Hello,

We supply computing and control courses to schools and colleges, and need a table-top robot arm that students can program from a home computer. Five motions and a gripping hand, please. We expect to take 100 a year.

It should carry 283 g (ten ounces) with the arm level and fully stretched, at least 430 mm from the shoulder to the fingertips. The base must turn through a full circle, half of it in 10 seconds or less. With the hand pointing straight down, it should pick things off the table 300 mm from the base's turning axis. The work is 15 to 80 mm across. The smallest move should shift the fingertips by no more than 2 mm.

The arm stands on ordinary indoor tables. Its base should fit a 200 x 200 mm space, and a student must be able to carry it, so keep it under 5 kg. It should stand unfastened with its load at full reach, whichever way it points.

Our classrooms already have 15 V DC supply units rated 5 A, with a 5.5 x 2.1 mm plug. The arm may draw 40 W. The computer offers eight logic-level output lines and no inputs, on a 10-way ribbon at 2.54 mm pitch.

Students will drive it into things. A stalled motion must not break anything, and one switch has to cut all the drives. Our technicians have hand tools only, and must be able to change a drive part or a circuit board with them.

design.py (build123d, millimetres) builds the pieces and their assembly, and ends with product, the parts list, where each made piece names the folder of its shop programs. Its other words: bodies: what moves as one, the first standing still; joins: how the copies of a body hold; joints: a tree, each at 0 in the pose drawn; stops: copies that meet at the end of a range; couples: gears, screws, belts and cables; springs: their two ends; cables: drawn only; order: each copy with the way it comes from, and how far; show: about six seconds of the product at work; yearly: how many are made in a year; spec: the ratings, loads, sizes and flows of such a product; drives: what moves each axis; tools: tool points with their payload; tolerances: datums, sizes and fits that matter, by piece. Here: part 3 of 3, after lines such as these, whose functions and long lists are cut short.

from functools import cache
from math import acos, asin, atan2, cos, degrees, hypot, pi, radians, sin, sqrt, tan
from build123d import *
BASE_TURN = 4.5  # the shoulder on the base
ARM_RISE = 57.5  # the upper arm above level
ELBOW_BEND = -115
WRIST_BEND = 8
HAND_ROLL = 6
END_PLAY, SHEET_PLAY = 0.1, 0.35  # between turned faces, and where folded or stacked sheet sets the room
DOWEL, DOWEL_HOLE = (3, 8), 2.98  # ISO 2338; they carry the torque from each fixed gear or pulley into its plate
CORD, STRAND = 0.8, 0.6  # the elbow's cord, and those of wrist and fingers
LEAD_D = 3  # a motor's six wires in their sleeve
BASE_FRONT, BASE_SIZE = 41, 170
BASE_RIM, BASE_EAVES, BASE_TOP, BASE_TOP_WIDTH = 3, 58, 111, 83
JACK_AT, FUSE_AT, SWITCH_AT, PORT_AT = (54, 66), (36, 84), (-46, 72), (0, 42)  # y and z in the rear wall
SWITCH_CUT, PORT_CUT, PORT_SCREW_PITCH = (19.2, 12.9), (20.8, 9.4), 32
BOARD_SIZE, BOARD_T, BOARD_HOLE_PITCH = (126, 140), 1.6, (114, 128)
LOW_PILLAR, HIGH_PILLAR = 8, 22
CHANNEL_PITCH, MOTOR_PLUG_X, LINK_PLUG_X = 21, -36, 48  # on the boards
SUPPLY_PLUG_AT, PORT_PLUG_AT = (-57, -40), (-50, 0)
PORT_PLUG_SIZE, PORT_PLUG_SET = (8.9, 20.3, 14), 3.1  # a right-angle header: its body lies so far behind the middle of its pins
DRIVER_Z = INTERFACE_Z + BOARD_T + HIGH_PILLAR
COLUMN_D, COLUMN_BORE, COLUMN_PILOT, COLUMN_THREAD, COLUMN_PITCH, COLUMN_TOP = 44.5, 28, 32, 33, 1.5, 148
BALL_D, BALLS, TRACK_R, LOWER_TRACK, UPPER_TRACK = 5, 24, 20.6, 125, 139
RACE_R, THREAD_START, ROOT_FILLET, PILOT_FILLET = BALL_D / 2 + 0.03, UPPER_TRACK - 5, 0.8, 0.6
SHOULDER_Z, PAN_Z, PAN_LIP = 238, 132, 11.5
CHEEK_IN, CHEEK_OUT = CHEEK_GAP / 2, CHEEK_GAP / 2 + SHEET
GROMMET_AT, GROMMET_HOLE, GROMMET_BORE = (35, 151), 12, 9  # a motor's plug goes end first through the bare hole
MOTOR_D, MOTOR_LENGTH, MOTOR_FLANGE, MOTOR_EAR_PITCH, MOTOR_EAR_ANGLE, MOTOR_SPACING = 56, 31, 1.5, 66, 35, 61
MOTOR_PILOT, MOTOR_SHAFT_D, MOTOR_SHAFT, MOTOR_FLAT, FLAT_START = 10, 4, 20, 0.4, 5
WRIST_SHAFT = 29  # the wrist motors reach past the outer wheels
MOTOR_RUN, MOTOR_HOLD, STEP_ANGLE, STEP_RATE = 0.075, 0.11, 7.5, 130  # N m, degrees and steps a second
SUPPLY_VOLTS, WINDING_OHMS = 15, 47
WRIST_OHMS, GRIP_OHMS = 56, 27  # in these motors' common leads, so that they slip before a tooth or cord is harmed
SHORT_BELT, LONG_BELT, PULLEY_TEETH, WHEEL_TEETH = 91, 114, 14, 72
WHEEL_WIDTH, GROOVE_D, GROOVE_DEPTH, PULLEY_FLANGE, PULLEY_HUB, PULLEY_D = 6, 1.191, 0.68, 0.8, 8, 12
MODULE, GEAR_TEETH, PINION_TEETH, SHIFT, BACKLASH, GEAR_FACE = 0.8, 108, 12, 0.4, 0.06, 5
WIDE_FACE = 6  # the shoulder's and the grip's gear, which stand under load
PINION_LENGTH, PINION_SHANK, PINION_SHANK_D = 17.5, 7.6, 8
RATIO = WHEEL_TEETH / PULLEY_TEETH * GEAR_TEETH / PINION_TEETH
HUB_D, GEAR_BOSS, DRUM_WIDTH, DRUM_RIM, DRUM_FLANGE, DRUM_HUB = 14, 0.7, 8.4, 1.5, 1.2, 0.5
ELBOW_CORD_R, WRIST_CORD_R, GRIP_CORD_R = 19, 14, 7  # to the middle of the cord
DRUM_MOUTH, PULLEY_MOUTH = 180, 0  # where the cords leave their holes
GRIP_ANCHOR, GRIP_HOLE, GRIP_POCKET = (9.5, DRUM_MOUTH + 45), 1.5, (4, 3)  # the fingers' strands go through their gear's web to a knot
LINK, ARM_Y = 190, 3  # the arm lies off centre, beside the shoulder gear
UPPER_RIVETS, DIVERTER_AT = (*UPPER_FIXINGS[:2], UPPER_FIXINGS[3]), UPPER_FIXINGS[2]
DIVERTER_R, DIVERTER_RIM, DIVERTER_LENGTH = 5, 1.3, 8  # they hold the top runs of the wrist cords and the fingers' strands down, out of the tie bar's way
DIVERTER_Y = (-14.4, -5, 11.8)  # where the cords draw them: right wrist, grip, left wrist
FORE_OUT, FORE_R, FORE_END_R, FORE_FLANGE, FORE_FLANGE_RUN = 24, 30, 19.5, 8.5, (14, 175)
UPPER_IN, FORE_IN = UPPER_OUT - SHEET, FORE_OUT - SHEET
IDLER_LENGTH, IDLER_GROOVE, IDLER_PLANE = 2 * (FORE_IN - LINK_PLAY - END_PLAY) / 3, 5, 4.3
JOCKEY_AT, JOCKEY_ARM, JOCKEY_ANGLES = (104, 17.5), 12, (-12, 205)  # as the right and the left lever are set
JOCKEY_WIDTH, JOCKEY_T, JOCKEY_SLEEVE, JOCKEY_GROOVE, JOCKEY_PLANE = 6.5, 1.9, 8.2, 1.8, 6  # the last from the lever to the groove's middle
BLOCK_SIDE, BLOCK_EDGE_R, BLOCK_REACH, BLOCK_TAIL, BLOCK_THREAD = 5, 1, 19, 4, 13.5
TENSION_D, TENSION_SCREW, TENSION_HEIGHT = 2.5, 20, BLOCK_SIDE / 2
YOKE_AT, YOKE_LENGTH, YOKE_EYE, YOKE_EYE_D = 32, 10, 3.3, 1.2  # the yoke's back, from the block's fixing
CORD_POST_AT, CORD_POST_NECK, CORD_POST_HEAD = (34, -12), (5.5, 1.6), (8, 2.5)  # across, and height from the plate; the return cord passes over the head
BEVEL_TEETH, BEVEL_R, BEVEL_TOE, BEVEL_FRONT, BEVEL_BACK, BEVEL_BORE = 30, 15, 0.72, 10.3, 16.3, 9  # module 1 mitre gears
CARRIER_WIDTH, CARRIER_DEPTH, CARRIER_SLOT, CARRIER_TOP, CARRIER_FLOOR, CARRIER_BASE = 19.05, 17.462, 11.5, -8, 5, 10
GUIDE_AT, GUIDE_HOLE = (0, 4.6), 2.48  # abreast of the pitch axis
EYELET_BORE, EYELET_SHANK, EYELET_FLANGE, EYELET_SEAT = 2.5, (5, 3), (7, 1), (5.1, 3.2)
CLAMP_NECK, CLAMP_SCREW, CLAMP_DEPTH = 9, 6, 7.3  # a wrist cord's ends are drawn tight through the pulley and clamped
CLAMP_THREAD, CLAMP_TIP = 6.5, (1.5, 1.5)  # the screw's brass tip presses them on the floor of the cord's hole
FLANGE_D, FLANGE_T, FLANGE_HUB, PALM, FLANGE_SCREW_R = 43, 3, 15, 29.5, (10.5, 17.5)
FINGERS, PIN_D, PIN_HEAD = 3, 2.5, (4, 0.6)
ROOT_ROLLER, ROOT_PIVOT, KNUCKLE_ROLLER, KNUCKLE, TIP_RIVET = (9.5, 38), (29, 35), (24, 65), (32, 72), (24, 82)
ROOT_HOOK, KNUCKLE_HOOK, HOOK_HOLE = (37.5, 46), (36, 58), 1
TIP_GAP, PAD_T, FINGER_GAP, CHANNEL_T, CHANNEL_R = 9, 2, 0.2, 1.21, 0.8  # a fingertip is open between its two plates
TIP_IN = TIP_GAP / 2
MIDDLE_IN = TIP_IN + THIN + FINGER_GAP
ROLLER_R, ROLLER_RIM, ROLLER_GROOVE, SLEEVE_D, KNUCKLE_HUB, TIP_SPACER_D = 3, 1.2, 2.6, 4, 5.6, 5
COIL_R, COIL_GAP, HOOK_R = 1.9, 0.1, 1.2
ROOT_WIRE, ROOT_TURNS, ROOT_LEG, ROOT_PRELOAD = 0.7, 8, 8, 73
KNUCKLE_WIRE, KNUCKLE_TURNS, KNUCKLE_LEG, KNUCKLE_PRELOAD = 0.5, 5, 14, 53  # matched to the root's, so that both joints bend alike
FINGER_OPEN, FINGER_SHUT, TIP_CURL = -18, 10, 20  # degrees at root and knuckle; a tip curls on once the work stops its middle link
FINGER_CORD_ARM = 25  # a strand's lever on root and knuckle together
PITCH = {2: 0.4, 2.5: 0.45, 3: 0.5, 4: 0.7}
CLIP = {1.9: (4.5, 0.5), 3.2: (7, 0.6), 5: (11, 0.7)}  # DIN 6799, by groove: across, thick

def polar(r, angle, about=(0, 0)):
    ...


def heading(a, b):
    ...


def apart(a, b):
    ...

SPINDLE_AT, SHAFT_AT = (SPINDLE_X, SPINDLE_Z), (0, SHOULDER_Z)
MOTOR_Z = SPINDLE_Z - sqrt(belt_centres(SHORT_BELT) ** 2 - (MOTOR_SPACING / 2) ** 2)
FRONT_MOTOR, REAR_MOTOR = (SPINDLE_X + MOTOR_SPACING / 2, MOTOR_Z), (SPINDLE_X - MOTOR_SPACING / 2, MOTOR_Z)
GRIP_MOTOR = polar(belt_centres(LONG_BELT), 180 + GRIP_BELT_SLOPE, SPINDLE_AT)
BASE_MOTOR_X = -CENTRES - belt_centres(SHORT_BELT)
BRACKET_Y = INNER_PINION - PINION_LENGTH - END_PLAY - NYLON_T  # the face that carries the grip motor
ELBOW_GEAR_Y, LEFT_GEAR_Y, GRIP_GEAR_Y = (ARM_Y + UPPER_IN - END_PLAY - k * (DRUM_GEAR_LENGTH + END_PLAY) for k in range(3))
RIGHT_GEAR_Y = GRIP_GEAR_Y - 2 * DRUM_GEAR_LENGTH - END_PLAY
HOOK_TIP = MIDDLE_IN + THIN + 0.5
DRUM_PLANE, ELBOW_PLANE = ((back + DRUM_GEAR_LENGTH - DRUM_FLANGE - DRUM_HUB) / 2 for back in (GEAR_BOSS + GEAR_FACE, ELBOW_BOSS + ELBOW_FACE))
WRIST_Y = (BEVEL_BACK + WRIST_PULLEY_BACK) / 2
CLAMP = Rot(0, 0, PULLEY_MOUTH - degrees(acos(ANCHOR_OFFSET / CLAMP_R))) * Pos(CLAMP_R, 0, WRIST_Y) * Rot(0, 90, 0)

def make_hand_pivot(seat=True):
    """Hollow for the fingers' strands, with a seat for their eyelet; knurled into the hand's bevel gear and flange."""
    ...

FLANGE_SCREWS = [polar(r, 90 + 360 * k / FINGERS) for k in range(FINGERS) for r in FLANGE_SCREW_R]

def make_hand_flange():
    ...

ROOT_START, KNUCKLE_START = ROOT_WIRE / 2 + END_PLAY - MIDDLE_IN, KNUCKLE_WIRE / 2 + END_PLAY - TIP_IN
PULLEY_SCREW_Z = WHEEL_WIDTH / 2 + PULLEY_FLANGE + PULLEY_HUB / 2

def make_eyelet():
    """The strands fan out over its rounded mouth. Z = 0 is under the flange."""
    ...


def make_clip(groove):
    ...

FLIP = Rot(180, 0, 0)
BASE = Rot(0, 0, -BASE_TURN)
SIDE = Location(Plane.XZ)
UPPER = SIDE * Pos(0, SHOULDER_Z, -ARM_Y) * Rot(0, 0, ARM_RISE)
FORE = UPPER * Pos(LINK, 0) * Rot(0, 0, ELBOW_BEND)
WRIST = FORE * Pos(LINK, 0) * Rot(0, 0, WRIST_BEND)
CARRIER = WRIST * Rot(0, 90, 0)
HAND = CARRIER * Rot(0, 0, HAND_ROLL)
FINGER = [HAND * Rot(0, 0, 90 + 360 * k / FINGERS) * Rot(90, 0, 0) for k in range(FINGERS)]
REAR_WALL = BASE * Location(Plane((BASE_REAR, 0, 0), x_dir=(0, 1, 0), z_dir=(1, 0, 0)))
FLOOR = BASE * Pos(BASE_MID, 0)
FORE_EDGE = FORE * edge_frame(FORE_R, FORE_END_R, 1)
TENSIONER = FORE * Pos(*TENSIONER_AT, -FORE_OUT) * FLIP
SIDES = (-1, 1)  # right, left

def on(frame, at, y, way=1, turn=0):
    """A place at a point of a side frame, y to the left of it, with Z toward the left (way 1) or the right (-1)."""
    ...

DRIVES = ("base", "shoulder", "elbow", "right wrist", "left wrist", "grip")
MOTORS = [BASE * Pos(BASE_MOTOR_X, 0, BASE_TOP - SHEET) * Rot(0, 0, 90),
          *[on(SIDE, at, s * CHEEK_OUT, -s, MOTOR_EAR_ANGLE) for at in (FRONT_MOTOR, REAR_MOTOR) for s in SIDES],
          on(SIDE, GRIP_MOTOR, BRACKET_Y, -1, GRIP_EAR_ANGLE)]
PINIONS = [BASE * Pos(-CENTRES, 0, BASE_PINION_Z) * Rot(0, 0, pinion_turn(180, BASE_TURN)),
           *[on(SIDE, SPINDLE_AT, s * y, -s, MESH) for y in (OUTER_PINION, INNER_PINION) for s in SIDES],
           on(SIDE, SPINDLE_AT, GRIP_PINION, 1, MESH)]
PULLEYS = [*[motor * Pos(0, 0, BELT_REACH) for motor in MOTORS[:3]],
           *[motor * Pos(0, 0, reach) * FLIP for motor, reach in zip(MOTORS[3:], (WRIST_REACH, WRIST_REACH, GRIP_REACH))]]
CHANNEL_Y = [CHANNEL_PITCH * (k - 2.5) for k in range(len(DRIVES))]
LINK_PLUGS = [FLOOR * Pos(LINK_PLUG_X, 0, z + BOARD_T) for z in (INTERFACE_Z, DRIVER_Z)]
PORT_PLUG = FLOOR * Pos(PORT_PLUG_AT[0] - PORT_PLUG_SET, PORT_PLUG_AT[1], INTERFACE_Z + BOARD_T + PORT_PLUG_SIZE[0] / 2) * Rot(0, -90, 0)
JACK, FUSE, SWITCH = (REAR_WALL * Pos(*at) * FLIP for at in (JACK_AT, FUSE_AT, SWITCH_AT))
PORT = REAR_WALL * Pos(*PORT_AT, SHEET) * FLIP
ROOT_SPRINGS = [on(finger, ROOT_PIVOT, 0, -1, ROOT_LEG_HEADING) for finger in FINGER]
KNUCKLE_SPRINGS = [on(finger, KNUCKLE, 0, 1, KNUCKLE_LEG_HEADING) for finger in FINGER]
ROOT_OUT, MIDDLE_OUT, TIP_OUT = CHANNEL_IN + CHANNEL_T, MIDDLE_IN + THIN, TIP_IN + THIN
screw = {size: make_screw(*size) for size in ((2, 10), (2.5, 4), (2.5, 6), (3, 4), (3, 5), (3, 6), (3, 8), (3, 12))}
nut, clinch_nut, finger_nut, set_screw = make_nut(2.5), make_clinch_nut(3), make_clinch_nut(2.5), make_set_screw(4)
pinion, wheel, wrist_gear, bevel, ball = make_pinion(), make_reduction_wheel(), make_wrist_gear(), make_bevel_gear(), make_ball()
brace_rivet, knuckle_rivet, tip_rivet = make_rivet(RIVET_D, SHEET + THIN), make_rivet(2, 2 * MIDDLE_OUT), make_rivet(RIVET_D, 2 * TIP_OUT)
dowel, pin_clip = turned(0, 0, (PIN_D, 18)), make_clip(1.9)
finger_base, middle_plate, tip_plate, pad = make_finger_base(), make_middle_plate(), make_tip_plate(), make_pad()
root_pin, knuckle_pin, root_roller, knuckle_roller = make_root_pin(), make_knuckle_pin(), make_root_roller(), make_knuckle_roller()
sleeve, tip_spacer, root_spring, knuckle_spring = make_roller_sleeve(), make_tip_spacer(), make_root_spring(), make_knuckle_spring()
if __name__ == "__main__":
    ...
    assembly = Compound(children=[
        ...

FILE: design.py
        *[place * bevel for place in (*[on(WRIST, (0, 0), 0, s, 180 / BEVEL_TEETH) for s in SIDES], CARRIER)],  # Bevel gear
        HAND * make_hand_pivot(),  # Hand pivot-1
        HAND * Pos(0, 0, PALM) * make_eyelet(),  # Eyelet-1
        CARRIER * Pos(0, 0, CARRIER_FLOOR - END_PLAY - CLIP[5][1]) * Rot(0, 0, 90) * make_clip(5),  # Pivot clip-1
        HAND * make_hand_flange(),  # Hand flange-1
        *[HAND * Pos(*at, PALM - FLANGE_T) * FLIP * screw[2.5, 6] for at in FLANGE_SCREWS],  # Finger screw
        *[HAND * Pos(*at, PALM + CHANNEL_T) * finger_nut for at in FLANGE_SCREWS],  # Finger nut
        *[finger * finger_base for finger in FINGER],  # Finger base
        *[finger * Pos(0, 0, z) * middle_plate for finger in FINGER for z in (-MIDDLE_OUT, MIDDLE_IN)],  # Middle plate
        *[finger * Pos(0, 0, z) * tip_plate for finger in FINGER for z in (-TIP_OUT, TIP_IN)],  # Tip plate
        *[finger * Pos(0, 0, z) * pad for finger in FINGER for z in (-TIP_IN, TIP_IN - PAD_T)],  # Pad
        *[finger * Pos(*at, -ROOT_OUT) * root_pin for finger in FINGER for at in (ROOT_ROLLER, ROOT_PIVOT)],  # Root pin
        *[finger * Pos(*at, ROOT_OUT + SHEET_PLAY) * pin_clip for finger in FINGER for at in (ROOT_ROLLER, ROOT_PIVOT)],  # Root clip
        *[finger * Pos(*KNUCKLE, -MIDDLE_OUT) * knuckle_pin for finger in FINGER],  # Knuckle pin
        *[finger * Pos(*KNUCKLE, MIDDLE_OUT + SHEET_PLAY) * pin_clip for finger in FINGER],  # Knuckle clip
        *[finger * Pos(*ROOT_ROLLER) * root_roller for finger in FINGER],  # Root roller
        *[finger * Pos(*KNUCKLE_ROLLER) * knuckle_roller for finger in FINGER],  # Knuckle roller
        *[finger * Pos(*KNUCKLE_ROLLER) * sleeve for finger in FINGER],  # Roller sleeve
        *[finger * Pos(*KNUCKLE_ROLLER, MIDDLE_OUT) * knuckle_rivet for finger in FINGER],  # Knuckle rivet
        *[finger * Pos(*TIP_RIVET) * tip_spacer for finger in FINGER],  # Tip spacer
        *[finger * Pos(*TIP_RIVET, TIP_OUT) * tip_rivet for finger in FINGER],  # Tip rivet
        *[place * root_spring for place in ROOT_SPRINGS],  # Root spring
        *[place * knuckle_spring for place in KNUCKLE_SPRINGS],  # Knuckle spring
    ])


# ---- The product
RED, BLACK, DARK = "#d8281e paint", "#26262a paint", "#1c1d1c plastic"
SHEET_ALLOY, BAR_ALLOY, STEEL, ACETAL, BRASS = "aluminium 5052-H32", "aluminium 6061-T6", "free-cutting steel 11SMnPb30", "acetal (POM)", "brass C360"
HARD_ALLOY, RACE_STEEL, SPINDLE_STEEL = "aluminium 7075-T6", "case-hardening steel 16MnCr5", "alloy steel 42CrMo4"
STEPPER = f"tin-can stepper motor 56 mm, 7.5 deg, four-phase unipolar, {SUPPLY_VOLTS} V {WINDING_OHMS} ohm, {MOTOR_HOLD} N m holding, shaft {MOTOR_SHAFT} or {WRIST_SHAFT} long"
EFFICIENCY = 0.85


def made(material, finish, *names, **more):
    return {name: {"folder": name.lower().replace(" ", "_"), "material": material, "finish": finish, **more} for name in names}


def bought(what, *names, **more):
    return {name: {"bought": what, **more} for name in names}


def thread(male, d, pitch, start, stop):
    return {"male": male, "d": d, "pitch": pitch, "from": list(start), "to": list(stop)}


def copies(name, *numbers):
    return [f"{name}-{n}" for n in numbers]


def first(name, count):
    return copies(name, *range(1, count + 1))


def one(*names, n=1):
    return [f"{name}-{n}" for name in names]


def point(frame, *at):
    return [round(v, 3) for v in (frame * Pos(*at)).position]


def way(frame, *along):
    return [round(v, 6) for v in ((frame * Pos(*along)).position - frame.position).normalized()]


def hinge(name, on_body, moves, place, axis, span=None):
    return {"name": name, "type": "hinge", "on": on_body, "moves": moves, "at": point(place, 0, 0, 0), "axis": axis, **({"range": span} if span else {})}


def put(names, direction=None, travel=30):
    names = [names] if isinstance(names, str) else names
    return {"put": names, "from": direction, "travel": travel} if direction else {"put": names}


def group(name, steps, direction=None, travel=30):
    return [{"group": name, "steps": steps}, put("@" + name, direction, travel)]


UP, DOWN, RIGHT, LEFT = [0, 0, 1], [0, 0, -1], [0, -1, 0], [0, 1, 0]
FORWARD, BACKWARD = way(BASE, 1, 0, 0), way(BASE, -1, 0, 0)
ALONG_HAND, TOWARD_WRIST = way(HAND, 0, 0, 1), way(HAND, 0, 0, -1)
TOWARD_SHAFT = way(SIDE, *polar(1, heading(SPINDLE_AT, SHAFT_AT)), 0)
NUMBERS = range(1, FINGERS + 1)
BELT_NAMES = [*first("Short belt", 5), "Long belt-1"]
ROTOR_NAMES = [*first("Motor rotor", 3), *first("Wrist rotor", 2), "Motor rotor-4"]
MOTOR_SCREW_NAMES = [*first("Motor screw", 10), *first("Grip motor screw", 2)]
GEAR_NAMES = ["Base gear-1", "Shoulder gear-1", "Elbow gear-1", "Wrist gear-1", "Wrist gear-2", "Grip gear-1"]
GEAR_JOINTS = ["base", "shoulder", *[f"{name} gear" for name in DRIVES[2:]]]

pieces = {
    **made(SHEET_ALLOY, RED, "Base shell", "Front wall", "Rear wall", "Shoulder pan", "Right cheek", "Left cheek", "Motor bracket",
           "Right upper plate", "Left upper plate", "Right forearm plate", "Left forearm plate"),
    **made("steel DC01", RED, "Base floor", "Jockey lever"),
    **made(SHEET_ALLOY, "#c4c1ba paint", "Front plate"),
    **made(RACE_STEEL, "steel", "Bearing ring"),
    **made(BAR_ALLOY, "aluminium", "Cross bar", "Tie bar", "Hand flange", "Tip spacer"),
    **made(ACETAL, "light grey plastic", "Cord yoke"),
    **made(HARD_ALLOY, "dark grey anodised aluminium", "Wrist carrier"),
    **made(RACE_STEEL, "steel", "Column", threads=[thread(True, COLUMN_THREAD, COLUMN_PITCH, (0, 0, COLUMN_TOP), (0, 0, THREAD_START))]),
    **made(RACE_STEEL, "steel", "Adjusting ring", threads=[thread(False, COLUMN_THREAD, COLUMN_PITCH, (0, 0, COLUMN_TOP), (0, 0, UPPER_TRACK - 1))]),
    **made(BAR_ALLOY, "black anodised aluminium", "Wrist pulley"),
    **made("steel DC01", BLACK, "Upper brace", "Forearm brace", "Finger base"),
    **made(HARD_ALLOY, BLACK, "Middle plate", "Tip plate"),
    **made(STEEL, "zinc steel", "Shoulder shaft", "Hand pivot"),
    **made(SPINDLE_STEEL, "zinc steel", "Elbow spindle"),
    **made(SPINDLE_STEEL, "blackened steel", "Reduction spindle", "Diverter spindle"),
    **made(STEEL, "blackened steel", "Wrist pin", "Base stud", "Tension block"),
    **made(BRASS, "brass", "Pinion", "Roller sleeve", "Jockey sleeve", "Cord post"),
    **made(BRASS, "nickel", "Wrist bush", "Root pin", "Knuckle pin"),
    **made(ACETAL, DARK, "Base gear", "Shoulder gear", "Elbow gear", "Wrist gear", "Grip gear", "Reduction wheel", "Spindle spacer", "Shaft spacer", "Shoulder bush",
           "Elbow bush", "Elbow pulley", "Idler", "Grip idler", "Diverter pulley", "Jockey roller", "Guide roller", "Root roller", "Knuckle roller"),
    **made("rubber NBR", "black rubber", "Pad"),
    **made("spring steel", "steel", "Root spring", "Knuckle spring", flexible=True),
    **made("FR4", "green plastic", "Interface board", "Driver board"),
    **bought(STEPPER, "Motor", finish="#b39a68 paint", material="steel", grams=195),
    **bought(STEPPER, "Motor end plate", finish="#cdd5de paint", material="steel", grams=15),
    **bought(STEPPER, "Motor rotor", finish="steel", material="steel", grams=45),
    **bought(STEPPER, "Wrist rotor", finish="steel", material="steel", grams=46),
    **bought("timing pulley MXL 14 teeth, flanged, bore 4", "Motor pulley", finish="aluminium", material="aluminium", grams=3,
             threads=[thread(False, 3, 0.5, (PULLEY_D / 2, 0, PULLEY_SCREW_Z), (MOTOR_SHAFT_D / 2, 0, PULLEY_SCREW_Z))]),
    **bought(f"timing belt MXL {SHORT_BELT} teeth, 3/16 inch", "Short belt", finish="black rubber", material="rubber CR", grams=1),
    **bought(f"timing belt MXL {LONG_BELT} teeth, 3/16 inch", "Long belt", finish="black rubber", material="rubber CR", grams=1.3),
    **bought("moulded mitre gear, module 1, 30 teeth, bore 9", "Bevel gear", finish="#3a3630 plastic", material=ACETAL, grams=4),
    **bought("BALL 5", "Ball"),
    **bought("self-adhesive rubber foot 20 x 6 x 3", "Foot", finish="black rubber", material="rubber", grams=0.4),
    **bought("CLINCH M4", "Bench nut"),
    **bought("CLINCH M3", "Floor nut", "Column nut", "Motor nut", "Pan nut", "Bracket nut", "Brace nut"),
    **bought("CLINCH M2.5", "Finger nut"),
    **bought("ISO7045 M2x10", "Jockey screw"),
    **bought("ISO7045 M2.5x4", "Tie screw"),
    **bought("ISO7045 M2.5x6", "Finger screw", "Block screw"),
    **bought("ISO7045 M3x4", "Post screw", "Brace screw"),
    **bought("ISO7045 M3x5", "Floor screw", "Pillar screw", "Motor screw", "Pan screw", "Bracket screw"),
    **bought("ISO7045 M3x6", "Board screw", "Port screw", "Column screw", "Stud screw", "Spindle screw"),
    **bought("ISO7045 M3x8", "Cheek screw", "Gear screw", "Elbow screw", "Elbow pulley screw", "Diverter screw"),
    **bought("STUD M2.5x6", "Lever stud", finish=RED),  # its flush head is painted with the plate
    **bought("ISO7045 M3x12", "Ring screw"),
    **bought("shoulder screw DIN 923 M4 x 3", "Shaft screw", finish="zinc steel", material="steel", grams=2, threads=[thread(True, 4, PITCH[4], (0, 0, -3), (0, 0, -9))]),
    **bought("ISO4762 M3x5", "Grip motor screw"),  # a bent key reaches them behind the left cheek
    **bought(f"ISO4762 M{TENSION_D}x{TENSION_SCREW}", "Tension screw"),  # with a nylon locking patch; set with a ball-ended key, the elbow straight
    **bought("ISO4026 M3x4", "Pulley screw"),
    **bought("ISO4026 M3x6", "Lock screw"),
    **bought(f"set screw M3 x {CLAMP_SCREW} with brass tip", "Cord clamp screw", finish="blackened steel", material="steel", grams=0.2, threads=[thread(True, 3, PITCH[3], (0, 0, 0), (0, 0, CLAMP_TIP[1] - CLAMP_SCREW))]),
    **bought("ISO4032 M2.5", "Lever nut", finish="blackened steel"),
    **bought("ISO4035 M8x1", "Socket nut"),
    **bought("ISO4035 M12x1", "Fuse nut"),
    **bought("ISO7089 M2", "Jockey washer"),
    **bought("ISO7089 M3", "Elbow washer", "Motor washer", "Stud washer", "Spindle washer"),
    **bought("NYLON M5", "Thrust washer"),

    **bought("ISO2338 2.5x18", "Guide pin"),
    **bought(f"ISO2338 {DOWEL[0]}x{DOWEL[1]}", "Ring dowel", "Gear dowel", "Elbow dowel"),
    **bought("flanged ceramic thread eyelet 5 x 2.5 x 4, polished", "Eyelet", finish="white plastic", material="ceramic", grams=0.3),
    **bought("DIN6799 1.9", "Root clip", "Knuckle clip"),
    **bought("DIN6799 3.2", "Stud clip"),
    **bought("DIN6799 5", "Pivot clip"),
    **bought("blind rivet 3 x 6, ISO 15977", "Upper rivet", "Forearm rivet", finish="aluminium", material="aluminium", grams=0.2, set=True),
    **bought("tubular rivet 2 x 15, DIN 7340", "Knuckle rivet", finish="nickel", material="brass", grams=0.3, set=True),
    **bought("tubular rivet 3 x 13, DIN 7340", "Tip rivet", finish="nickel", material="brass", grams=0.7, set=True),
    **bought(f"slit rubber grommet for a {GROMMET_HOLE} mm hole", "Grommet", finish="black rubber", material="rubber", grams=0.4),
    **bought("hexagon pillar M3 x 8, female", "Low pillar", finish="aluminium", material="aluminium", grams=0.4, threads=[thread(False, 3, 0.5, (0, 0, LOW_PILLAR), (0, 0, 0))]),
    **bought("hexagon pillar M3 x 22, male and female", "High pillar", finish="aluminium", material="aluminium", grams=1.5,
             threads=[thread(False, 3, 0.5, (0, 0, HIGH_PILLAR), (0, 0, HIGH_PILLAR - 8)), thread(True, 3, 0.5, (0, 0, 0), (0, 0, -5))]),
    **bought("JACK 5.5x2.1", "Supply socket"),
    **bought("SWITCH rocker", "Switch"),
    **bought("panel fuse holder 5 x 20 with fuse T 3.15 A", "Fuse holder", finish="black plastic", material="bakelite", grams=6, threads=[thread(True, 12, 1, (0, 0, 0), (0, 0, -10))]),
    **bought("10-way panel box header, 2.54 pitch, with ribbon", "Computer port", finish="grey plastic", material="PBT-GF30", grams=4,
             threads=[thread(False, 3, 0.5, (s * PORT_SCREW_PITCH / 2, 0, 0), (s * PORT_SCREW_PITCH / 2, 0, -4.5)) for s in SIDES]),
    **bought("JST XH 6-way header and plug, 3 A", "Motor plug", finish="white plastic", material="PA6", grams=1),
    **bought("JST VH 2-way header and plug, 10 A", "Supply plug", finish="white plastic", material="PA6", grams=1.5),
    **bought("four-pole changeover relay for board mounting, 12 V coil, 2 A contacts", "Relay", finish="black plastic", material="PBT-GF30", grams=6),
    **bought("26-way box header and ribbon plug", "Link plug", finish="grey plastic", material="PBT-GF30", grams=6),
    **bought("10-way right-angle box header and ribbon plug", "Port plug", finish="grey plastic", material="PBT-GF30", grams=3),
}

bodies = {
    "ground": ["Base shell-1"],
    "turret": [*one("Bearing ring", "Base gear", "Shoulder pan", "Right cheek", "Left cheek", "Motor bracket", "Cross bar", "Reduction spindle", "Spindle spacer", "Shoulder shaft"),
               *first("Ring screw", 4), *first("Ring dowel", 2), *first("Grommet", 2), *first("Pan screw", 6), *first("Pan nut", 6), *first("Bracket screw", 2), *first("Bracket nut", 2),
               *first("Cheek screw", 2), *first("Thrust washer", 4), *first("Spindle washer", 2), *first("Spindle screw", 2), *first("Shaft screw", 2), *first("Shaft spacer", 2),
               *first("Motor", 6)[1:], *first("Motor end plate", 6)[1:], *first("Motor nut", 12)[2:], *first("Motor washer", 12)[2:], *MOTOR_SCREW_NAMES[2:], *BELT_NAMES[1:]],
    "upper arm": [*one("Right upper plate", "Left upper plate", "Shoulder gear", "Shoulder bush", "Upper brace", "Elbow spindle", "Grip idler", "Diverter spindle"),
                  *first("Gear screw", 3), *first("Gear dowel", 2), *first("Upper rivet", 6), *first("Elbow washer", 2), *first("Elbow screw", 2), *first("Idler", 2),
                  *first("Diverter pulley", 3), *first("Diverter screw", 2)],
    "forearm": [*one("Right forearm plate", "Left forearm plate", "Elbow bush", "Elbow pulley", "Forearm brace", "Tension block", "Tension screw", "Cord yoke", "Cord post", "Post screw"),
                "Block screw-1", *first("Elbow dowel", 2), *first("Elbow pulley screw", 3), *first("Forearm rivet", 4), *first("Brace nut", 4), *first("Brace screw", 4), *first("Tie screw", 4),
                *[c for name in ("Tie bar", "Jockey lever", "Lever stud", "Lever nut", "Jockey sleeve", "Jockey roller", "Jockey washer", "Jockey screw", "Wrist bush") for c in first(name, 2)]],
    "carrier": ["Wrist carrier-1", *first("Wrist pin", 2), *first("Guide pin", 2), *first("Guide roller", 2)],
    "right bevel": one("Wrist pulley", "Bevel gear", "Cord clamp screw"),
    "left bevel": one("Wrist pulley", "Bevel gear", "Cord clamp screw", n=2),
    "hand": [*one("Hand pivot", "Eyelet", "Pivot clip", "Hand flange"), "Bevel gear-3", *first("Finger screw", 6), *first("Finger nut", 6), *first("Finger base", 3), *first("Root pin", 6), *first("Root clip", 6),
             *first("Root roller", 3), *first("Root spring", 3)],
    **{f"finger {n}": [*copies("Middle plate", 2 * n - 1, 2 * n), *one("Knuckle pin", "Knuckle clip", "Knuckle roller", "Roller sleeve", "Knuckle rivet", "Knuckle spring", n=n)] for n in NUMBERS},
    **{f"tip {n}": [*copies("Tip plate", 2 * n - 1, 2 * n), *copies("Pad", 2 * n - 1, 2 * n), *one("Tip spacer", "Tip rivet", n=n)] for n in NUMBERS},
    **{f"{name} rotor": [ROTOR_NAMES[n - 1], *one("Motor pulley", "Pulley screw", n=n)] for n, name in enumerate(DRIVES, 1)},
    **{f"{name} wheel": one("Pinion", "Reduction wheel", n=n) for n, name in enumerate(DRIVES, 1)},
    **{joint: [gear] for joint, gear in zip(GEAR_JOINTS[2:], GEAR_NAMES[2:])},
}

joins = [
    *[[wall, "Base shell-1", "weld"] for wall in one("Front wall", "Rear wall")],  # TIG, stitched from inside
    ["Front plate-1", "Front wall-1", "glue"],
    *[[foot, "Base floor-1", "glue"] for foot in first("Foot", 4)],  # self-adhesive
    *[[nut, "Base floor-1", "press"] for nut in first("Bench nut", 2)],
    *[[nut, wall, "press"] for nut, wall in zip(first("Floor nut", 4), 2 * ["Front wall-1"] + 2 * ["Rear wall-1"])],
    *[[nut, "Base shell-1", "press"] for nut in first("Column nut", 4)],
    *[[f"Motor nut-{2 * k + n}", sheet, "press"] for k, sheet in enumerate(one("Base shell", "Right cheek", "Left cheek", "Right cheek", "Left cheek", "Motor bracket")) for n in (1, 2)],
    *[[nut, "Shoulder pan-1", "press"] for nut in first("Pan nut", 6)],
    *[[nut, "Motor bracket-1", "press"] for nut in first("Bracket nut", 2)],
    *[[nut, "Forearm brace-1", "press"] for nut in first("Brace nut", 4)],
    *[[nut, f"Finger base-{n}", "press"] for n in NUMBERS for nut in copies("Finger nut", 2 * n - 1, 2 * n)],
    *[[f"Lever stud-{n}", f"{side} forearm plate-1", "press"] for n, side in ((1, "Right"), (2, "Left"))],
    ["Switch-1", "Rear wall-1", "snap"],
    *[[plug, "Driver board-1", "solder"] for plug in (*first("Motor plug", 6), "Supply plug-1", "Link plug-2", "Relay-1")],
    *[[plug, "Interface board-1", "solder"] for plug in one("Link plug", "Port plug")],
    *[[*one("Reduction wheel", "Pinion", n=n), "press"] for n in range(1, 7)],
    *[[dowel, part, "press"] for name, *parts in (("Ring", "Shoulder pan", "Base gear"), ("Gear", "Right upper plate", "Shoulder gear"), ("Elbow", "Left forearm plate", "Elbow pulley"))
      for dowel in first(f"{name} dowel", 2) for part in one(*parts)],
    ["Eyelet-1", "Hand pivot-1", "glue"],
    # The four bushes are also shut in by their flanges.
    ["Shoulder bush-1", "Left upper plate-1", "press"],
    ["Elbow bush-1", "Right forearm plate-1", "press"],
    *[[f"Wrist bush-{n}", f"{side} forearm plate-1", "press"] for n, side in ((1, "Right"), (2, "Left"))],
    *[[f"{link} rivet-{n}", f"{link} brace-1", "stake"] for link, count in (("Upper", 6), ("Forearm", 4)) for n in range(1, count + 1)],  # blind rivets, which clamp plate to brace
    *[[pin, "Wrist carrier-1", "press"] for pin in (*first("Wrist pin", 2), *first("Guide pin", 2))],
    *[[*one("Bevel gear", "Wrist pulley", n=n), "press"] for n in (1, 2)],
    *[[part, "Hand pivot-1", "press"] for part in ("Bevel gear-3", "Hand flange-1")],
    *[[*one("Pad", "Tip plate", n=n), "glue"] for n in range(1, 2 * FINGERS + 1)],  # rubber-toughened cyanoacrylate, on bare metal
    *[[f"{rivet} rivet-{n}", f"{plate} plate-{2 * n - k}", "stake"] for n in NUMBERS for k in (0, 1) for rivet, plate in (("Knuckle", "Middle"), ("Tip", "Tip"))],
]

# Ranges are measured from the pose as drawn. The upper arm swings 135 degrees, from 2 mm off the pan's front lip to upright, where its horn meets the cross bar.
# The motors run open loop, so it is the program that keeps the hand off the base and the table.
# It stands free with its load, since the horn keeps the upper arm from going over the top.
joints = [
    hinge("base", "ground", "turret", Pos(0, 0, PAN_Z), UP, [-180 - BASE_TURN, 180 - BASE_TURN]),
    hinge("shoulder", "turret", "upper arm", UPPER, RIGHT, [-45 - ARM_RISE, 90 - ARM_RISE]),
    hinge("elbow", "upper arm", "forearm", FORE, RIGHT, [-135 - ELBOW_BEND, 135 - ELBOW_BEND]),
    hinge("pitch", "forearm", "carrier", WRIST, RIGHT, [-90 - WRIST_BEND, 90 - WRIST_BEND]),
    hinge("roll", "carrier", "hand", HAND * Pos(0, 0, CARRIER_FLOOR + 3), ALONG_HAND, [-180 - HAND_ROLL, 180 - HAND_ROLL]),
    *[hinge("grip" if n == 1 else f"finger {n}", "hand", f"finger {n}", finger * Pos(*ROOT_PIVOT), way(finger, 0, 0, 1), [FINGER_OPEN, FINGER_SHUT]) for n, finger in zip(NUMBERS, FINGER)],
    *[hinge(f"tip {n}", f"finger {n}", f"tip {n}", finger * Pos(*KNUCKLE), way(finger, 0, 0, 1), [FINGER_OPEN, TIP_CURL]) for n, finger in zip(NUMBERS, FINGER)],
    *[hinge(name, "carrier", name, on(WRIST, (0, 0), s * BEVEL_BACK), RIGHT) for name, s in zip(("right bevel", "left bevel"), SIDES)],
    *[hinge(name, "turret", name, on(SIDE, SHAFT_AT, y), RIGHT) for name, y in zip(GEAR_JOINTS[2:], (ELBOW_GEAR_Y - 7, RIGHT_GEAR_Y + 7, LEFT_GEAR_Y - 7, GRIP_GEAR_Y - 7))],
    *[hinge(f"{name} wheel", "turret" if k else "ground", f"{name} wheel", PINIONS[k] * Pos(0, 0, PINION_SHANK), RIGHT if k else UP) for k, name in enumerate(DRIVES)],
    *[hinge(f"{name} rotor", "turret" if k else "ground", f"{name} rotor", MOTORS[k], RIGHT if k else UP) for k, name in enumerate(DRIVES)],
]


def corded(follows, drive, ratio):
    return {"follows": follows, "drive": drive, "ratio": ratio, "cable": True}


# One strand works both joints of a finger, which bend alike until it meets the work: the pads open to 100 across, and shut to 9.
# The grip gear then turns on by up to 80 degrees and stretches the strands, which evens out the three fingers' force.
couples = [
    *[{"follows": f"{name} wheel", "drive": joint, "ratio": -GEAR_TEETH / PINION_TEETH, "between": [f"Pinion-{n}", gear]} for n, (name, joint, gear) in enumerate(zip(DRIVES, GEAR_JOINTS, GEAR_NAMES), 1)],
    *[{"follows": f"{name} rotor", "drive": f"{name} wheel", "between": one("Motor pulley", "Reduction wheel", n=n), "belt": belt} for n, (name, belt) in enumerate(zip(DRIVES, BELT_NAMES), 1)],
    {"follows": "right bevel", "drive": "roll", "ratio": -1, "between": ["Bevel gear-1", "Bevel gear-3"]},
    {"follows": "left bevel", "drive": "roll", "ratio": 1, "between": ["Bevel gear-2", "Bevel gear-3"]},
    corded("elbow gear", "elbow", 1),
    corded("right wrist gear", "right bevel", 1),
    corded("left wrist gear", "left bevel", 1),
    corded("grip gear", "grip", FINGER_CORD_ARM / GRIP_CORD_R),
    *[corded(f"finger {n}", "grip gear", GRIP_CORD_R / FINGER_CORD_ARM) for n in NUMBERS[1:]],
    *[corded(f"tip {n}", "grip gear", GRIP_CORD_R / FINGER_CORD_ARM) for n in NUMBERS],
]

springs = [
    *[{"copy": f"Root spring-{n}", "from": ["hand", point(place, -ROOT_LEG, -COIL_R, ROOT_START)], "to": [f"finger {n}", point(finger, *ROOT_HOOK, HOOK_TIP)]}
      for n, finger, place in zip(NUMBERS, FINGER, ROOT_SPRINGS)],
    *[{"copy": f"Knuckle spring-{n}", "from": [f"tip {n}", point(place, -KNUCKLE_LEG, -COIL_R, KNUCKLE_START)], "to": [f"finger {n}", point(finger, *KNUCKLE_HOOK, -HOOK_TIP)]}
      for n, finger, place in zip(NUMBERS, FINGER, KNUCKLE_SPRINGS)],
]


def cable(d, finish, *stations):
    """Stations are (body, frame, point) or (body, frame, point, direction); without a direction the cable runs on smoothly."""
    places = [Vector(point(frame, *at)) for _, frame, at, *_ in stations]
    legs = [(b - a).normalized() for a, b in zip(places, places[1:])]
    smooth = [(a + b).normalized() for a, b in zip([legs[0], *legs], [*legs, legs[-1]])]
    return {"d": d, "finish": finish, "through": [[s[0], list(p), way(s[1], *s[3]) if len(s) > 3 else list(t)] for s, p, t in zip(stations, places, smooth)]}


def wrap(body, frame, centre, r, start, stop, y, y_end=None):
    """Stations round a drum of a side frame, from one angle to another, as a helix from y to y_end."""
    steps, sense, rise = max(1, round(abs(stop - start) / 60)), 1 if stop > start else -1, 0 if y_end is None else y_end - y
    places = [(start + (stop - start) * k / steps, y + rise * k / steps) for k in range(steps + 1)]
    return [(body, frame, (*polar(r, a, centre), -at), (*polar(1, a + 90 * sense), -rise / (r * radians(abs(stop - start))))) for a, at in places]


def carried(body, stations):
    """The same stations, with the first two on the drum that holds the cord's knot."""
    return [(body, *s[1:]) for s in stations[:2]] + stations[2:]


def reverse(stations):
    return [(body, frame, at, tuple(-v for v in along)) for body, frame, at, along in stations[::-1]]


def cord(*stations, d=STRAND):
    return cable(d, "#b9a877 plastic", *stations)


def from_drum(gear, r, y, side, turns, pitch, tilt=0):
    """From a drum's hole, with so many spare turns, to where the cord leaves along the upper arm's top (1) or bottom (-1), at that tilt."""
    sweep = 90 + 360 * turns - tilt
    return carried(gear, wrap("upper arm", UPPER, PIVOT, r, side * DRUM_MOUTH, side * (DRUM_MOUTH - sweep), y, y + pitch * sweep / 360))


def under_diverter(r, d, y):
    """A top run's tilt from its drum, its stations under the diverter pulley, and its tilt on to the idler."""
    cord_r = DIVERTER_R + d / 2
    down = heading(PIVOT, DIVERTER_AT) - degrees(asin((r + cord_r) / apart(PIVOT, DIVERTER_AT)))
    up = heading(DIVERTER_AT, FAR) + degrees(asin((r + cord_r) / apart(DIVERTER_AT, FAR)))
    return down, wrap("upper arm", UPPER, DIVERTER_AT, cord_r, down - 90, up - 90, y), up


def round_elbow(r, side, leave, y, y_end, tilt=0):
    """Once round the elbow, so that the cord stays on its wheel when the forearm bends either way. leave: the angle on the forearm."""
    stations = wrap("forearm", FORE, PIVOT, r, side * 90 + tilt - ELBOW_BEND, leave - side * 360, y, y_end)
    return [("upper arm", *s[1:]) for s in stations[:2]] + stations[2:]


# Cords, with their pull at stall: elbow aramid 600 N (228), wrist aramid 350 N (91), fingers braided polyester 220 N (96), which gives 1 mm for 7 N.
# Each has turns to spare on every drum for the whole travel: 518 degrees at a wrist drum, 284 at a wrist pulley, 250 at the elbow.
# Equal drums, idlers and pulleys keep forearm and hand parallel to themselves while the joints before them move.
# The grip's drum has to follow the forearm's attitude; the program steps it along, and the strands' stretch takes up what it misses.
PIVOT, FAR = (0, 0), (LINK, 0)
IDLER_Y, GRIP_Y = IDLER_LENGTH / 2 + END_PLAY + IDLER_PLANE, IDLER_PLANE - IDLER_LENGTH / 2
ELBOW_DRUM_Y, GRIP_WEB_Y = ELBOW_GEAR_Y - ARM_Y - ELBOW_PLANE, GRIP_GEAR_Y - ARM_Y - GEAR_BOSS - WIDE_FACE
ROLLER_CORD_R, POST_CORD_R, POST_Y, RETURN_Y = ROLLER_R + STRAND / 2, (CORD_POST_NECK[0] + CORD) / 2, FORE_OUT + 1.4, FORE_OUT + 3.3
BRIDLE = -YOKE_AT - 14


def wrist_cord(s, side):
    name, drum_y = ("right", RIGHT_GEAR_Y - ARM_Y + DRUM_PLANE) if s < 0 else ("left", LEFT_GEAR_Y - ARM_Y - DRUM_PLANE)
    lay, idler_y = s * side * STRAND, s * (IDLER_Y + 1.2 * side)  # the lower run lies inboard, clear of the upper one and of the brace's rail
    down, diverter, up = under_diverter(WRIST_CORD_R, STRAND, DIVERTER_Y[1 + s]) if side > 0 else (0, [], 0)
    roller = polar(JOCKEY_ARM, JOCKEY_ANGLES[SIDES.index(s)], JOCKEY_AT)
    jockey = wrap("forearm", FORE, roller, ROLLER_CORD_R, -93, -87, s * (FORE_IN - JOCKEY_T - JOCKEY_PLANE)) if side > 0 else []
    on_pulley = wrap("forearm", FORE, FAR, WRIST_CORD_R, PULLEY_MOUTH + WRIST_BEND - side * 360, side * 90, s * WRIST_Y + lay / 2, s * WRIST_Y + lay * 1.75)
    return cord(*from_drum(f"{name} wrist gear", WRIST_CORD_R, drum_y + lay / 2, side, 1 if side > 0 else 2, lay, down), *diverter,
                *round_elbow(WRIST_CORD_R, side, side * 88, idler_y - STRAND * 0.6, idler_y + STRAND * 0.6, up), *jockey, *reverse(carried(f"{name} bevel", on_pulley)))


def finger_strand(n, finger):
    """In one length from its knot in the grip gear's web to a fingertip. The three lie side by side on the drum, under the diverter and round the elbow,
    pass between the guide rollers and through the hollow hand pivot, and part at its eyelet. Each is hitched round its tip's spacer with the fingers shut on a rod."""
    y, band, core = (n - 2) * STRAND, FINGERS * STRAND, STRAND * 0.6
    down, diverter, up = under_diverter(GRIP_CORD_R, STRAND, DIVERTER_Y[1] + y)
    knot = ("grip gear", UPPER, (*polar(core, 360 * n / FINGERS, polar(*GRIP_ANCHOR)), -GRIP_WEB_Y), (0, 0, 1))
    return cord(knot, *from_drum("grip gear", GRIP_CORD_R, GRIP_WEB_Y - band * 0.6 + y, 1, 1, -band, down), *diverter,
                *round_elbow(GRIP_CORD_R, 1, 88, GRIP_Y - band * 0.7 + y, GRIP_Y + band * 0.7 + y, up), ("carrier", WRIST, (GUIDE_AT[0] - ROLLER_R, 0, -y)),
                ("hand", finger, (core, CARRIER_FLOOR, 0), (0, 1, 0)), ("hand", finger, (core, PALM - EYELET_SHANK[1], 0), (0, 1, 0)),
                *wrap("hand", finger, ROOT_ROLLER, ROLLER_CORD_R, 150, 145, 0)[1:], *wrap(f"finger {n}", finger, KNUCKLE_ROLLER, ROLLER_CORD_R, -45, 0, 0),
                *wrap(f"tip {n}", finger, TIP_RIVET, (TIP_SPACER_D + STRAND) / 2, 0, 135, 0))


def bridle(s):
    """From the fork in the elbow cord's end through one of the yoke's eyes."""
    return [("forearm", TENSIONER, (x, s * offset, TENSION_HEIGHT), (1, 0, 0)) for x, offset in ((BRIDLE, 0), (-YOKE_AT - 2, YOKE_EYE), (BLOCK_SIDE - YOKE_AT, YOKE_EYE))]


cords = [
    cord(*from_drum("elbow gear", ELBOW_CORD_R, ELBOW_DRUM_Y - CORD / 2, 1, 1, -CORD), *round_elbow(ELBOW_CORD_R, 1, 45, POST_Y + 1.5 * CORD, POST_Y),
         *wrap("forearm", FORE, CORD_POST_AT, POST_CORD_R, 45, -135, FORE_OUT + CORD_POST_NECK[1] - CORD * 0.6), d=CORD),
    cord(*from_drum("elbow gear", ELBOW_CORD_R, ELBOW_DRUM_Y + CORD / 2, -1, 2, CORD), *round_elbow(ELBOW_CORD_R, -1, -90, RETURN_Y + CORD, RETURN_Y), *bridle(1), d=CORD),
    cord(*bridle(-1), d=CORD),
    *[wrist_cord(s, side) for s in SIDES for side in (1, -1)],
    *[finger_strand(n, finger) for n, finger in zip(NUMBERS, FINGER)],
]

# Supply: 15 V DC from a separate 5 A unit, of which it draws 2.6 A, through the socket, a T 3.15 A fuse and the latching switch, which cuts all drives, to the driver board's J7.
# Logic: 5 V, 0.1 A from an L7805 on the driver board, over the 26-way ribbon to the interface board.
# Computer: strobe, three address bits and four phase bits come by the 10-way port to a 74LS138 and, through a 74LS125 buffer, six 74LS175 latches, one for each motor.
# Motors: base, shoulder, elbow, right wrist, left wrist and grip each have four TIP120 with clamp diodes (5 A; a phase draws 0.3 A, two are on) and a six-wire lead to J1 to J6.
# The clamp diodes return to the supply through one 18 V zener, so that the idle half of a winding is not shorted.
# Each motor's common lead has its own guard: a fuse F 800 mA for base, shoulder and elbow, 56 ohm for each wrist motor and 27 ohm for the grip.
# There are no brakes, encoders or sensors: motor current holds the arm.
# When the switch cuts it, the driver board's relay drops out and slows the arm's fall. Each of its four poles takes one winding off its transistor
# and shorts it to the motor's common lead: one of each pair in the shoulder and elbow motors. Its 12 V coil has a series resistor and draws 0.05 A.
WORLD, PLUG_TOP = Location(), DRIVER_Z + BOARD_T + 9.8


def service_loop(k, aside):
    """A lead runs forward and back over the driver board, so that the floor can be lowered and the plugs reached."""
    y, z = CHANNEL_Y[k], PLUG_TOP + 15
    return [("ground", BASE, (BASE_FRONT - 19, aside + y / 3, z + 11), DOWN), ("ground", BASE, (BASE_FRONT - 34, y * 0.6, z), (-1, y / 100, 0)),
            ("ground", FLOOR, (MOTOR_PLUG_X + 13, y, z), (-1, 0, 0)), ("ground", FLOOR, (MOTOR_PLUG_X, y, PLUG_TOP), DOWN)]


def down_the_column(k, angle):
    """A motor's lead from over the adjusting ring, down the column with slack for its turn, to its plug."""
    inward = polar(-1, angle)
    return [("turret", WORLD, (*polar(17, angle), COLUMN_TOP + 6), (*inward, 0)), ("turret", WORLD, (*polar(5, angle), COLUMN_TOP - 6), DOWN),
            ("turret", WORLD, (*polar(5, angle), BASE_TOP + 10), DOWN), ("ground", WORLD, (*polar(5, angle), BASE_TOP - 8), DOWN),
            *service_loop(k, 5 * sin(radians(angle)))]


def outer_lead(k, s, front):
    """From the can's underside, through the cheek's grommet and across the pan."""
    x, z, low = GROMMET_AT[0] + (-1.55 if front else 1.55), GROMMET_AT[1], MOTOR_Z - MOTOR_D / 2 - 5
    centre = FRONT_MOTOR if front else REAR_MOTOR
    start = polar(MOTOR_D / 2, -60, centre)
    under = [((start[0], s * 77, start[1]), (0.75, 0, -0.66)), ((x - 2, s * 72, z - 10), (0.4, -0.6 * s, 0.7))] if front else [
        ((start[0], s * 60, start[1]), (0.6, 0, -0.8)), ((-18, s * 62, low - 1), (1, 0, 0)), ((20, s * 70, low), (1, 0.1 * s, 0.15)), ((x + 2, s * 67, z - 6), (0.15, -0.75 * s, 0.65))]
    through = [((x, s * (CHEEK_OUT + 3), z), (0, -s, 0)), ((x, s * (CHEEK_IN - 1), z), (0, -s, 0))]
    through.append(((x - 12, s * (36 if front else 39.5), z - 3), (-1, -0.5 * s, 0)))  # back from under the lowered arm
    return cable(LEAD_D, "#6b4a42 plastic", *[("turret", WORLD, *p) for p in under + through], *down_the_column(k, s * (65 if front else 115)))


def wire(*stations):
    return cable(1.8, "red plastic", *[("ground", *s) for s in stations])


SUPPLY_TOP = (*SUPPLY_PLUG_AT, DRIVER_Z + BOARD_T + 14)
leads = [
    cable(LEAD_D, "#6b4a42 plastic", ("ground", BASE, (BASE_MOTOR_X, -MOTOR_D / 2, BASE_TOP - 24), (0, -1, 0)),
          ("ground", BASE, (BASE_MOTOR_X + 20, -41, BASE_TOP - 26), (1, 0, 0)), ("ground", BASE, (-5, -38, BASE_TOP - 26), (1, 0, 0)), *service_loop(0, -20)),
    *[outer_lead(k, s, k < 3) for k, s in zip((1, 2, 3, 4), 2 * SIDES)],
    cable(LEAD_D, "#6b4a42 plastic", ("turret", SIDE, (*polar(MOTOR_D / 2, -45, GRIP_MOTOR), -BRACKET_Y - 10), (0.8, -0.6, 0)), ("turret", WORLD, (-48, 12, COLUMN_TOP + 2), (1, -0.4, 0)), *down_the_column(5, 180)),
    wire((JACK, (1.5, 0, -13), (0, 0, -1)), (REAR_WALL, (JACK_AT[0] - 6, JACK_AT[1] + 9, 34)), (FUSE, (0, 0, -24), (0, 0, 1))),
    # The supply wires keep to the rear wall, away from the power resistors, and loop forward so that the floor can be lowered.
    wire((FUSE, (5, 0, -16), (1, 0, -1)), (REAR_WALL, (FUSE_AT[0] + 8, 72, 22)), (REAR_WALL, (0, 66, 22)), (REAR_WALL, (SWITCH_AT[0] + 14, 66, 28)), (SWITCH, (3, 0, -17.1), (0, 0, 1))),
    wire((SWITCH, (-3, 0, -17.1), (0, 0, -1)), (REAR_WALL, (SWITCH_AT[0] - 6, 72, 45)), (REAR_WALL, (SWITCH_AT[0] - 4, 72, 80)), (REAR_WALL, (SWITCH_AT[0] + 6, 70, 80)),
         (REAR_WALL, (SWITCH_AT[0] + 4, 68, 45)), (FLOOR, (SUPPLY_TOP[0], SUPPLY_TOP[1] - 2, SUPPLY_TOP[2]), DOWN)),
    wire((JACK, (-1.5, 0, -13), (0, 0, -1)), (REAR_WALL, (JACK_AT[0] - 10, 62, 24)), (REAR_WALL, (0, 62, 24)), (REAR_WALL, (-18, 67, 45)), (REAR_WALL, (-22, 70, 80)), (REAR_WALL, (-32, 70, 80)),
         (REAR_WALL, (-36, 68, 45)), (FLOOR, (SUPPLY_TOP[0], SUPPLY_TOP[1] + 2, SUPPLY_TOP[2]), DOWN)),
    # The port's ribbon, 140 long, lies as a loop behind the boards, and is plugged in from the rear while the floor is lowered.
    cable(1, "grey plastic", ("ground", PORT, (0, 0, -11), (0, 0, -1)), ("ground", FLOOR, (-67, -7, PORT_AT[1]), RIGHT), ("ground", FLOOR, (-70, -48, PORT_AT[1] - 2), RIGHT),
          ("ground", FLOOR, (-73, -60, 30), DOWN), ("ground", FLOOR, (-76, -48, 20), LEFT), ("ground", FLOOR, (-76, -9, 19), LEFT), ("ground", PORT_PLUG, (0, 0, PORT_PLUG_SIZE[2]), (0, 0, -1))),
    cable(1, "grey plastic", ("ground", LINK_PLUGS[0], (3.6, 0, 12), (1, 0, 0)), ("ground", FLOOR, (BOARD_SIZE[0] / 2 + 8, 0, DRIVER_Z + 2), UP), ("ground", LINK_PLUGS[1], (3.6, 0, 12), (-1, 0, 0))),
]


def finger_steps(n, finger):
    """A finger is pinned together aside, from its tip to its base."""
    near, far, out, inward = way(finger, 0, 0, -1), way(finger, 0, 0, 1), way(finger, 0, 1, 0), way(finger, -1, 0, 0)
    pair = lambda name: copies(name, 2 * n - 1, 2 * n)
    return [
        *group(f"fingertip {n}", [put(pair("Tip plate")[0]), put([pair("Pad")[0], f"Tip spacer-{n}"], far), put(f"Knuckle spring-{n}", far),
                                  *group(f"tip side {n}", [put(pair("Tip plate")[1]), put(pair("Pad")[1], near)], far), put(f"Tip rivet-{n}", far)]),
        put(pair("Middle plate")[0], near), *group(f"knuckle roller {n}", [put(f"Roller sleeve-{n}"), put(f"Knuckle roller-{n}", far)], inward), put(f"Knuckle pin-{n}", near),
        put(f"Root spring-{n}", inward), put(pair("Middle plate")[1], far), put(f"Knuckle rivet-{n}", far), put(f"Knuckle clip-{n}", inward, 10),
        *group(f"finger root {n}", [put(f"Finger base-{n}"), put(pair("Finger nut"), out)], way(finger, 0, -1, 0)),
        put(f"Root roller-{n}", out, 12), put(pair("Root pin"), near), put(pair("Root clip")[0], inward, 10), put(pair("Root clip")[1], inward, 8),
    ]


def motor_steps(n, outside, inside):
    unit = [*one("Motor", "Motor end plate", n=n), ROTOR_NAMES[n - 1]]
    return [put(unit, outside, 60) if n > 1 else {"put": unit, "path": [[0, 0, -25], point(BASE, 22, 0, 0), [0, 0, -100]]},
            put(copies("Motor washer", 2 * n - 1, 2 * n), outside), put(MOTOR_SCREW_NAMES[2 * n - 2:2 * n], outside),
            put(f"Motor pulley-{n}", inside, 22), put(f"Pulley screw-{n}", way(PULLEYS[n - 1], 1, 0, 0), 8)]


def wheel_steps(n, direction):
    return group(f"wheel {n}", [put(f"Pinion-{n}"), put(f"Reduction wheel-{n}", way(PINIONS[n - 1], 0, 0, -1))], direction, 25 if n == 1 else 65)


def cheek_steps(name, n, outside, inside):
    """One side of the shoulder: its wheels go onto the spindle, each with its belt hung on it, and the cheek shuts them in."""
    motors = (n + 1, n + 3)
    return [*wheel_steps(n + 3, outside), *wheel_steps(n + 1, outside), put(f"Thrust washer-{n}", outside),
            *group(f"{name} cheek", [put(f"{name} cheek-1"), put([f"Motor nut-{2 * m - i}" for m in motors for i in (1, 0)], inside),
                                     *[step for m in motors for step in motor_steps(m, outside, inside)], put(f"Grommet-{n}", outside)], outside, 50),
            put(copies("Pan screw", 3 * n - 2, 3 * n - 1, 3 * n), outside, 45), put(f"Spindle washer-{n}", outside), put(f"Spindle screw-{n}", outside),
            {"put": copies("Short belt", *motors), "in_place": "wound"}]


def forearm_side(name, n, outside, inside, *fittings):
    return [put(f"{name} forearm plate-1"), put(f"Wrist bush-{n}", inside), *fittings,
            put(f"Lever stud-{n}", outside), put(f"Jockey lever-{n}", inside), put(f"Lever nut-{n}", inside),
            put(f"Jockey sleeve-{n}", inside), put(f"Jockey roller-{n}", inside), put(f"Jockey washer-{n}", inside), put(f"Jockey screw-{n}", inside)]


hand_steps = [
    put("Hand flange-1"),
    *[step for n, finger in zip(NUMBERS, FINGER) for step in (*group(f"whole finger {n}", finger_steps(n, finger), way(finger, 1, 1, 0), 50), put(copies("Finger screw", 2 * n - 1, 2 * n), TOWARD_WRIST))],
    *group("pivot", [put("Hand pivot-1"), put("Eyelet-1", ALONG_HAND)], TOWARD_WRIST), put("Bevel gear-3", TOWARD_WRIST), put("Wrist carrier-1", TOWARD_WRIST), put("Pivot clip-1", way(CARRIER, 0, -1, 0), 20),
    put(first("Guide roller", 2), TOWARD_WRIST), put(first("Guide pin", 2), LEFT),
    *[step for n, side, other in ((1, RIGHT, LEFT), (2, LEFT, RIGHT))
      for step in (put(f"Wrist pin-{n}", side), *group(f"side gear {n}", [put(f"Wrist pulley-{n}"), put(f"Bevel gear-{n}", other),
                                                                        put(f"Cord clamp screw-{n}", way(on(WRIST, (0, 0), 0, SIDES[n - 1]) * CLAMP, 0, 0, 1), 10)], side))],
]
forearm_steps = [
    *forearm_side("Right", 1, RIGHT, LEFT, put("Elbow bush-1", RIGHT)), *group("forearm brace", [put("Forearm brace-1"), put(first("Brace nut", 4), RIGHT)], LEFT, 50), put(first("Forearm rivet", 4), RIGHT),
    put(first("Tie bar", 2), LEFT, 50), put(first("Tie screw", 2), way(FORE_EDGE, 0, 1, 0)),
    put("Elbow spindle-1", LEFT, 70), *[put(idler, LEFT, 60) for idler in ("Idler-1", "Grip idler-1", "Idler-2")], *group("wrist and hand", hand_steps, LEFT, 80),
    *group("left forearm side", forearm_side("Left", 2, LEFT, RIGHT, put("Elbow pulley-1", LEFT), put(first("Elbow dowel", 2), RIGHT), put(first("Elbow pulley screw", 3), RIGHT),
                                             put("Cord post-1", LEFT), put("Post screw-1", RIGHT), put("Tension block-1", LEFT), put("Block screw-1", RIGHT),
                                             *group("tension screw", [put("Tension screw-1"), put("Cord yoke-1", way(TENSIONER, 1, 0, 0))], way(TENSIONER, -1, 0, 0), 10)), LEFT, 40),
    put(first("Brace screw", 4), LEFT), put(copies("Tie screw", 3, 4), way(FORE_EDGE, 0, 1, 0)),
]
arm_steps = [
    put("Right upper plate-1"), put("Shoulder gear-1", RIGHT), put(first("Gear dowel", 2), LEFT), put(first("Gear screw", 3), LEFT), put("Upper brace-1", LEFT, 70), put(first("Upper rivet", 3), RIGHT),
    *group("diverter", [put("Diverter spindle-1"), *[put(pulley, LEFT, 60) for pulley in first("Diverter pulley", 3)]], way(UPPER, 0.3, 1, 0), 70), put("Diverter screw-1", RIGHT),
    *group("whole forearm", forearm_steps, LEFT, 90), put("Elbow washer-1", RIGHT), put("Elbow screw-1", RIGHT),
    put("Shoulder shaft-1", LEFT, 100), put("Shaft spacer-1", RIGHT), *[put(name, LEFT, 80) for name in ("Shaft spacer-2", "Wrist gear-1", "Grip gear-1", "Wrist gear-2", "Elbow gear-1")],
    *group("left upper side", [put("Left upper plate-1"), put("Shoulder bush-1", LEFT)], LEFT),
    put(first("Upper rivet", 6)[3:], LEFT), put("Diverter screw-2", LEFT), put("Elbow washer-2", LEFT), put("Elbow screw-2", LEFT),
]
floor_steps = [
    put("Base floor-1"), put(first("Bench nut", 2), UP), put(first("Foot", 4), DOWN), put(first("Low pillar", 4), UP), put(first("Pillar screw", 4), DOWN),
    *group("interface", [put("Interface board-1"), put(one("Link plug", "Port plug"), UP)], UP), put(first("High pillar", 4), UP),
    *group("driver", [put("Driver board-1"), put([*first("Motor plug", 6), "Supply plug-1", "Link plug-2", "Relay-1"], UP)], UP), put(first("Board screw", 4), UP),
]
# The motors' leads are fed through the cheeks and down the column before the slit grommets are pushed in round them.
# Screws in metal are set with thread-locking compound, but for those of the tensioners and motors, which are settings.
order = [
    put("Base shell-1"), put(first("Column nut", 4), DOWN), put(first("Motor nut", 2), UP),
    *group("front", [put("Front wall-1"), put(copies("Floor nut", 1, 2), UP)], FORWARD), *group("rear", [put("Rear wall-1"), put(copies("Floor nut", 3, 4), UP)], BACKWARD), put("Front plate-1", FORWARD),
    put(one("Supply socket", "Fuse holder", "Switch"), BACKWARD), put(one("Socket nut", "Fuse nut"), FORWARD, 25),
    put("Base stud-1", UP), put("Stud washer-1", DOWN), put("Stud screw-1", DOWN), *motor_steps(1, DOWN, UP), put("Column-1", UP), put(first("Column screw", 4), UP, 45),
    {"put": ["Computer port-1"], "path": [point(BASE, 22, 0, 0), [0, 0, -60]]}, put(first("Port screw", 2), BACKWARD),
    *wheel_steps(1, UP), put("Stud clip-1", BACKWARD, 10), {"put": BELT_NAMES[:1], "in_place": "wound"},
    put(first("Ball", BALLS), UP),
    *group("turntable", [put("Shoulder pan-1"), *[{"put": first("Pan nut", 6)[k:k + 3], "path": [[0, y, 0], [0, 0, 20]]} for k, y in ((0, 4), (3, -4))],
                         put("Bearing ring-1", UP), put(first("Ring dowel", 2), DOWN), put("Base gear-1", DOWN), put(first("Ring screw", 4), UP),
                         *group("bracket", [put("Motor bracket-1"), put(first("Bracket nut", 2), UP), put(copies("Motor nut", 11, 12), RIGHT)], UP), put(first("Bracket screw", 2), DOWN)], UP, 40),
    put(first("Ball", 2 * BALLS)[BALLS:], UP), put("Adjusting ring-1", UP), put("Lock screw-1", [1, 0, 0], 10),
    # The bracket holds the spindle by its middle, and the long belt is tightened while its motor's screws are in the open.
    *motor_steps(6, LEFT, RIGHT), put("Reduction spindle-1", RIGHT, 110),
    put("Thrust washer-3", RIGHT, 65), *wheel_steps(6, RIGHT), {"put": BELT_NAMES[5:], "in_place": "wound"}, put("Spindle spacer-1", RIGHT, 50),
    *cheek_steps("Right", 1, RIGHT, LEFT), put("Cross bar-1", LEFT, 100), put("Cheek screw-1", RIGHT),
    put("Thrust washer-4", LEFT, 50), *cheek_steps("Left", 2, LEFT, RIGHT), put("Cheek screw-2", LEFT),
    *group("arm", arm_steps, TOWARD_SHAFT, 110), put("Shaft screw-1", RIGHT), put("Shaft screw-2", LEFT),
    *group("floor", floor_steps, DOWN, 60), put(first("Floor screw", 4), DOWN),
]

RATED, PEAK, SPEED = MOTOR_RUN * RATIO * EFFICIENCY, MOTOR_HOLD * RATIO * EFFICIENCY, STEP_ANGLE * STEP_RATE / RATIO


def drive(joint, n, gain=1, ohms=0, motors=1, **more):
    """A resistor in the common lead cuts the current of the two windings that are on, and the torque with it."""
    share = motors * WINDING_OHMS / (WINDING_OHMS + 2 * ohms)
    return {"joint": joint, "by": [f"Motor-{n}", ROTOR_NAMES[n - 1]], "rated": round(RATED * gain * share, 1), "peak": round(PEAK * gain * share, 1), "speed": round(SPEED / gain), "brake": False, **more}


product = {
    "name": "RD 5 five-motion didactic robot arm",
    "yearly": 100,
    "pieces": pieces,
    "bodies": bodies,
    "joins": joins,
    "joints": joints,
    "couples": couples,
    "drives": [drive("base", 1), drive("shoulder", 2), drive("elbow", 3, **{"with": "shoulder"}),
               # Motors 4 and 5 work pitch and roll together, with 1.3 N m at most on each mitre gear; each is listed with one of the two
               drive("pitch", 4, ohms=WRIST_OHMS, motors=2, **{"with": "roll"}), drive("roll", 5, ohms=WRIST_OHMS, motors=2, **{"with": "pitch"}),
               drive("grip", 6, FINGER_CORD_ARM / GRIP_CORD_R, GRIP_OHMS)],  # for all three fingers: 22 N at each pad, and 1.4 N m of the strands' pull on the elbow
    "stops": [{"joint": "grip", "at": FINGER_OPEN, "between": ["Middle plate-1", "Finger base-1"]},
              {"joint": "shoulder", "at": 90 - ARM_RISE, "between": ["Right upper plate-1", "Cross bar-1"]}],
    "springs": springs,
    "tools": [{"on": "Hand flange-1", "at": point(HAND, 0, 0, 95), "payload_kg": 0.283}],
    "cables": cords + leads,
    "order": order,
    "show": [
        {"move": {"shoulder": -32, "elbow": 38, "pitch": -46, "grip": FINGER_OPEN}, "seconds": 1.2},
        {"move": {"grip": FINGER_SHUT - 1}, "seconds": 0.8},
        {"move": {"shoulder": 15, "elbow": 45, "pitch": 10, "base": 25}, "seconds": 1.2},
        {"move": {"base": -60, "roll": 100, "shoulder": -25, "elbow": 30, "pitch": -45}, "seconds": 1.5},
        {"move": {"grip": FINGER_OPEN}, "seconds": 0.7},
        {"move": {"base": 0, "shoulder": 0, "elbow": 0, "pitch": 0, "roll": 0, "grip": 0}, "seconds": 1.2},
    ],
    # Each pair is centred on its pilot and screwed together, and its dowel holes are then reamed through both.
    "tolerances": {"together": [["Shoulder pan", "Base gear"], ["Right upper plate", "Shoulder gear"], ["Left forearm plate", "Elbow pulley"]]},
    "spec": {"grams": 4100, "volts": SUPPLY_VOLTS, "watts": 40},
}
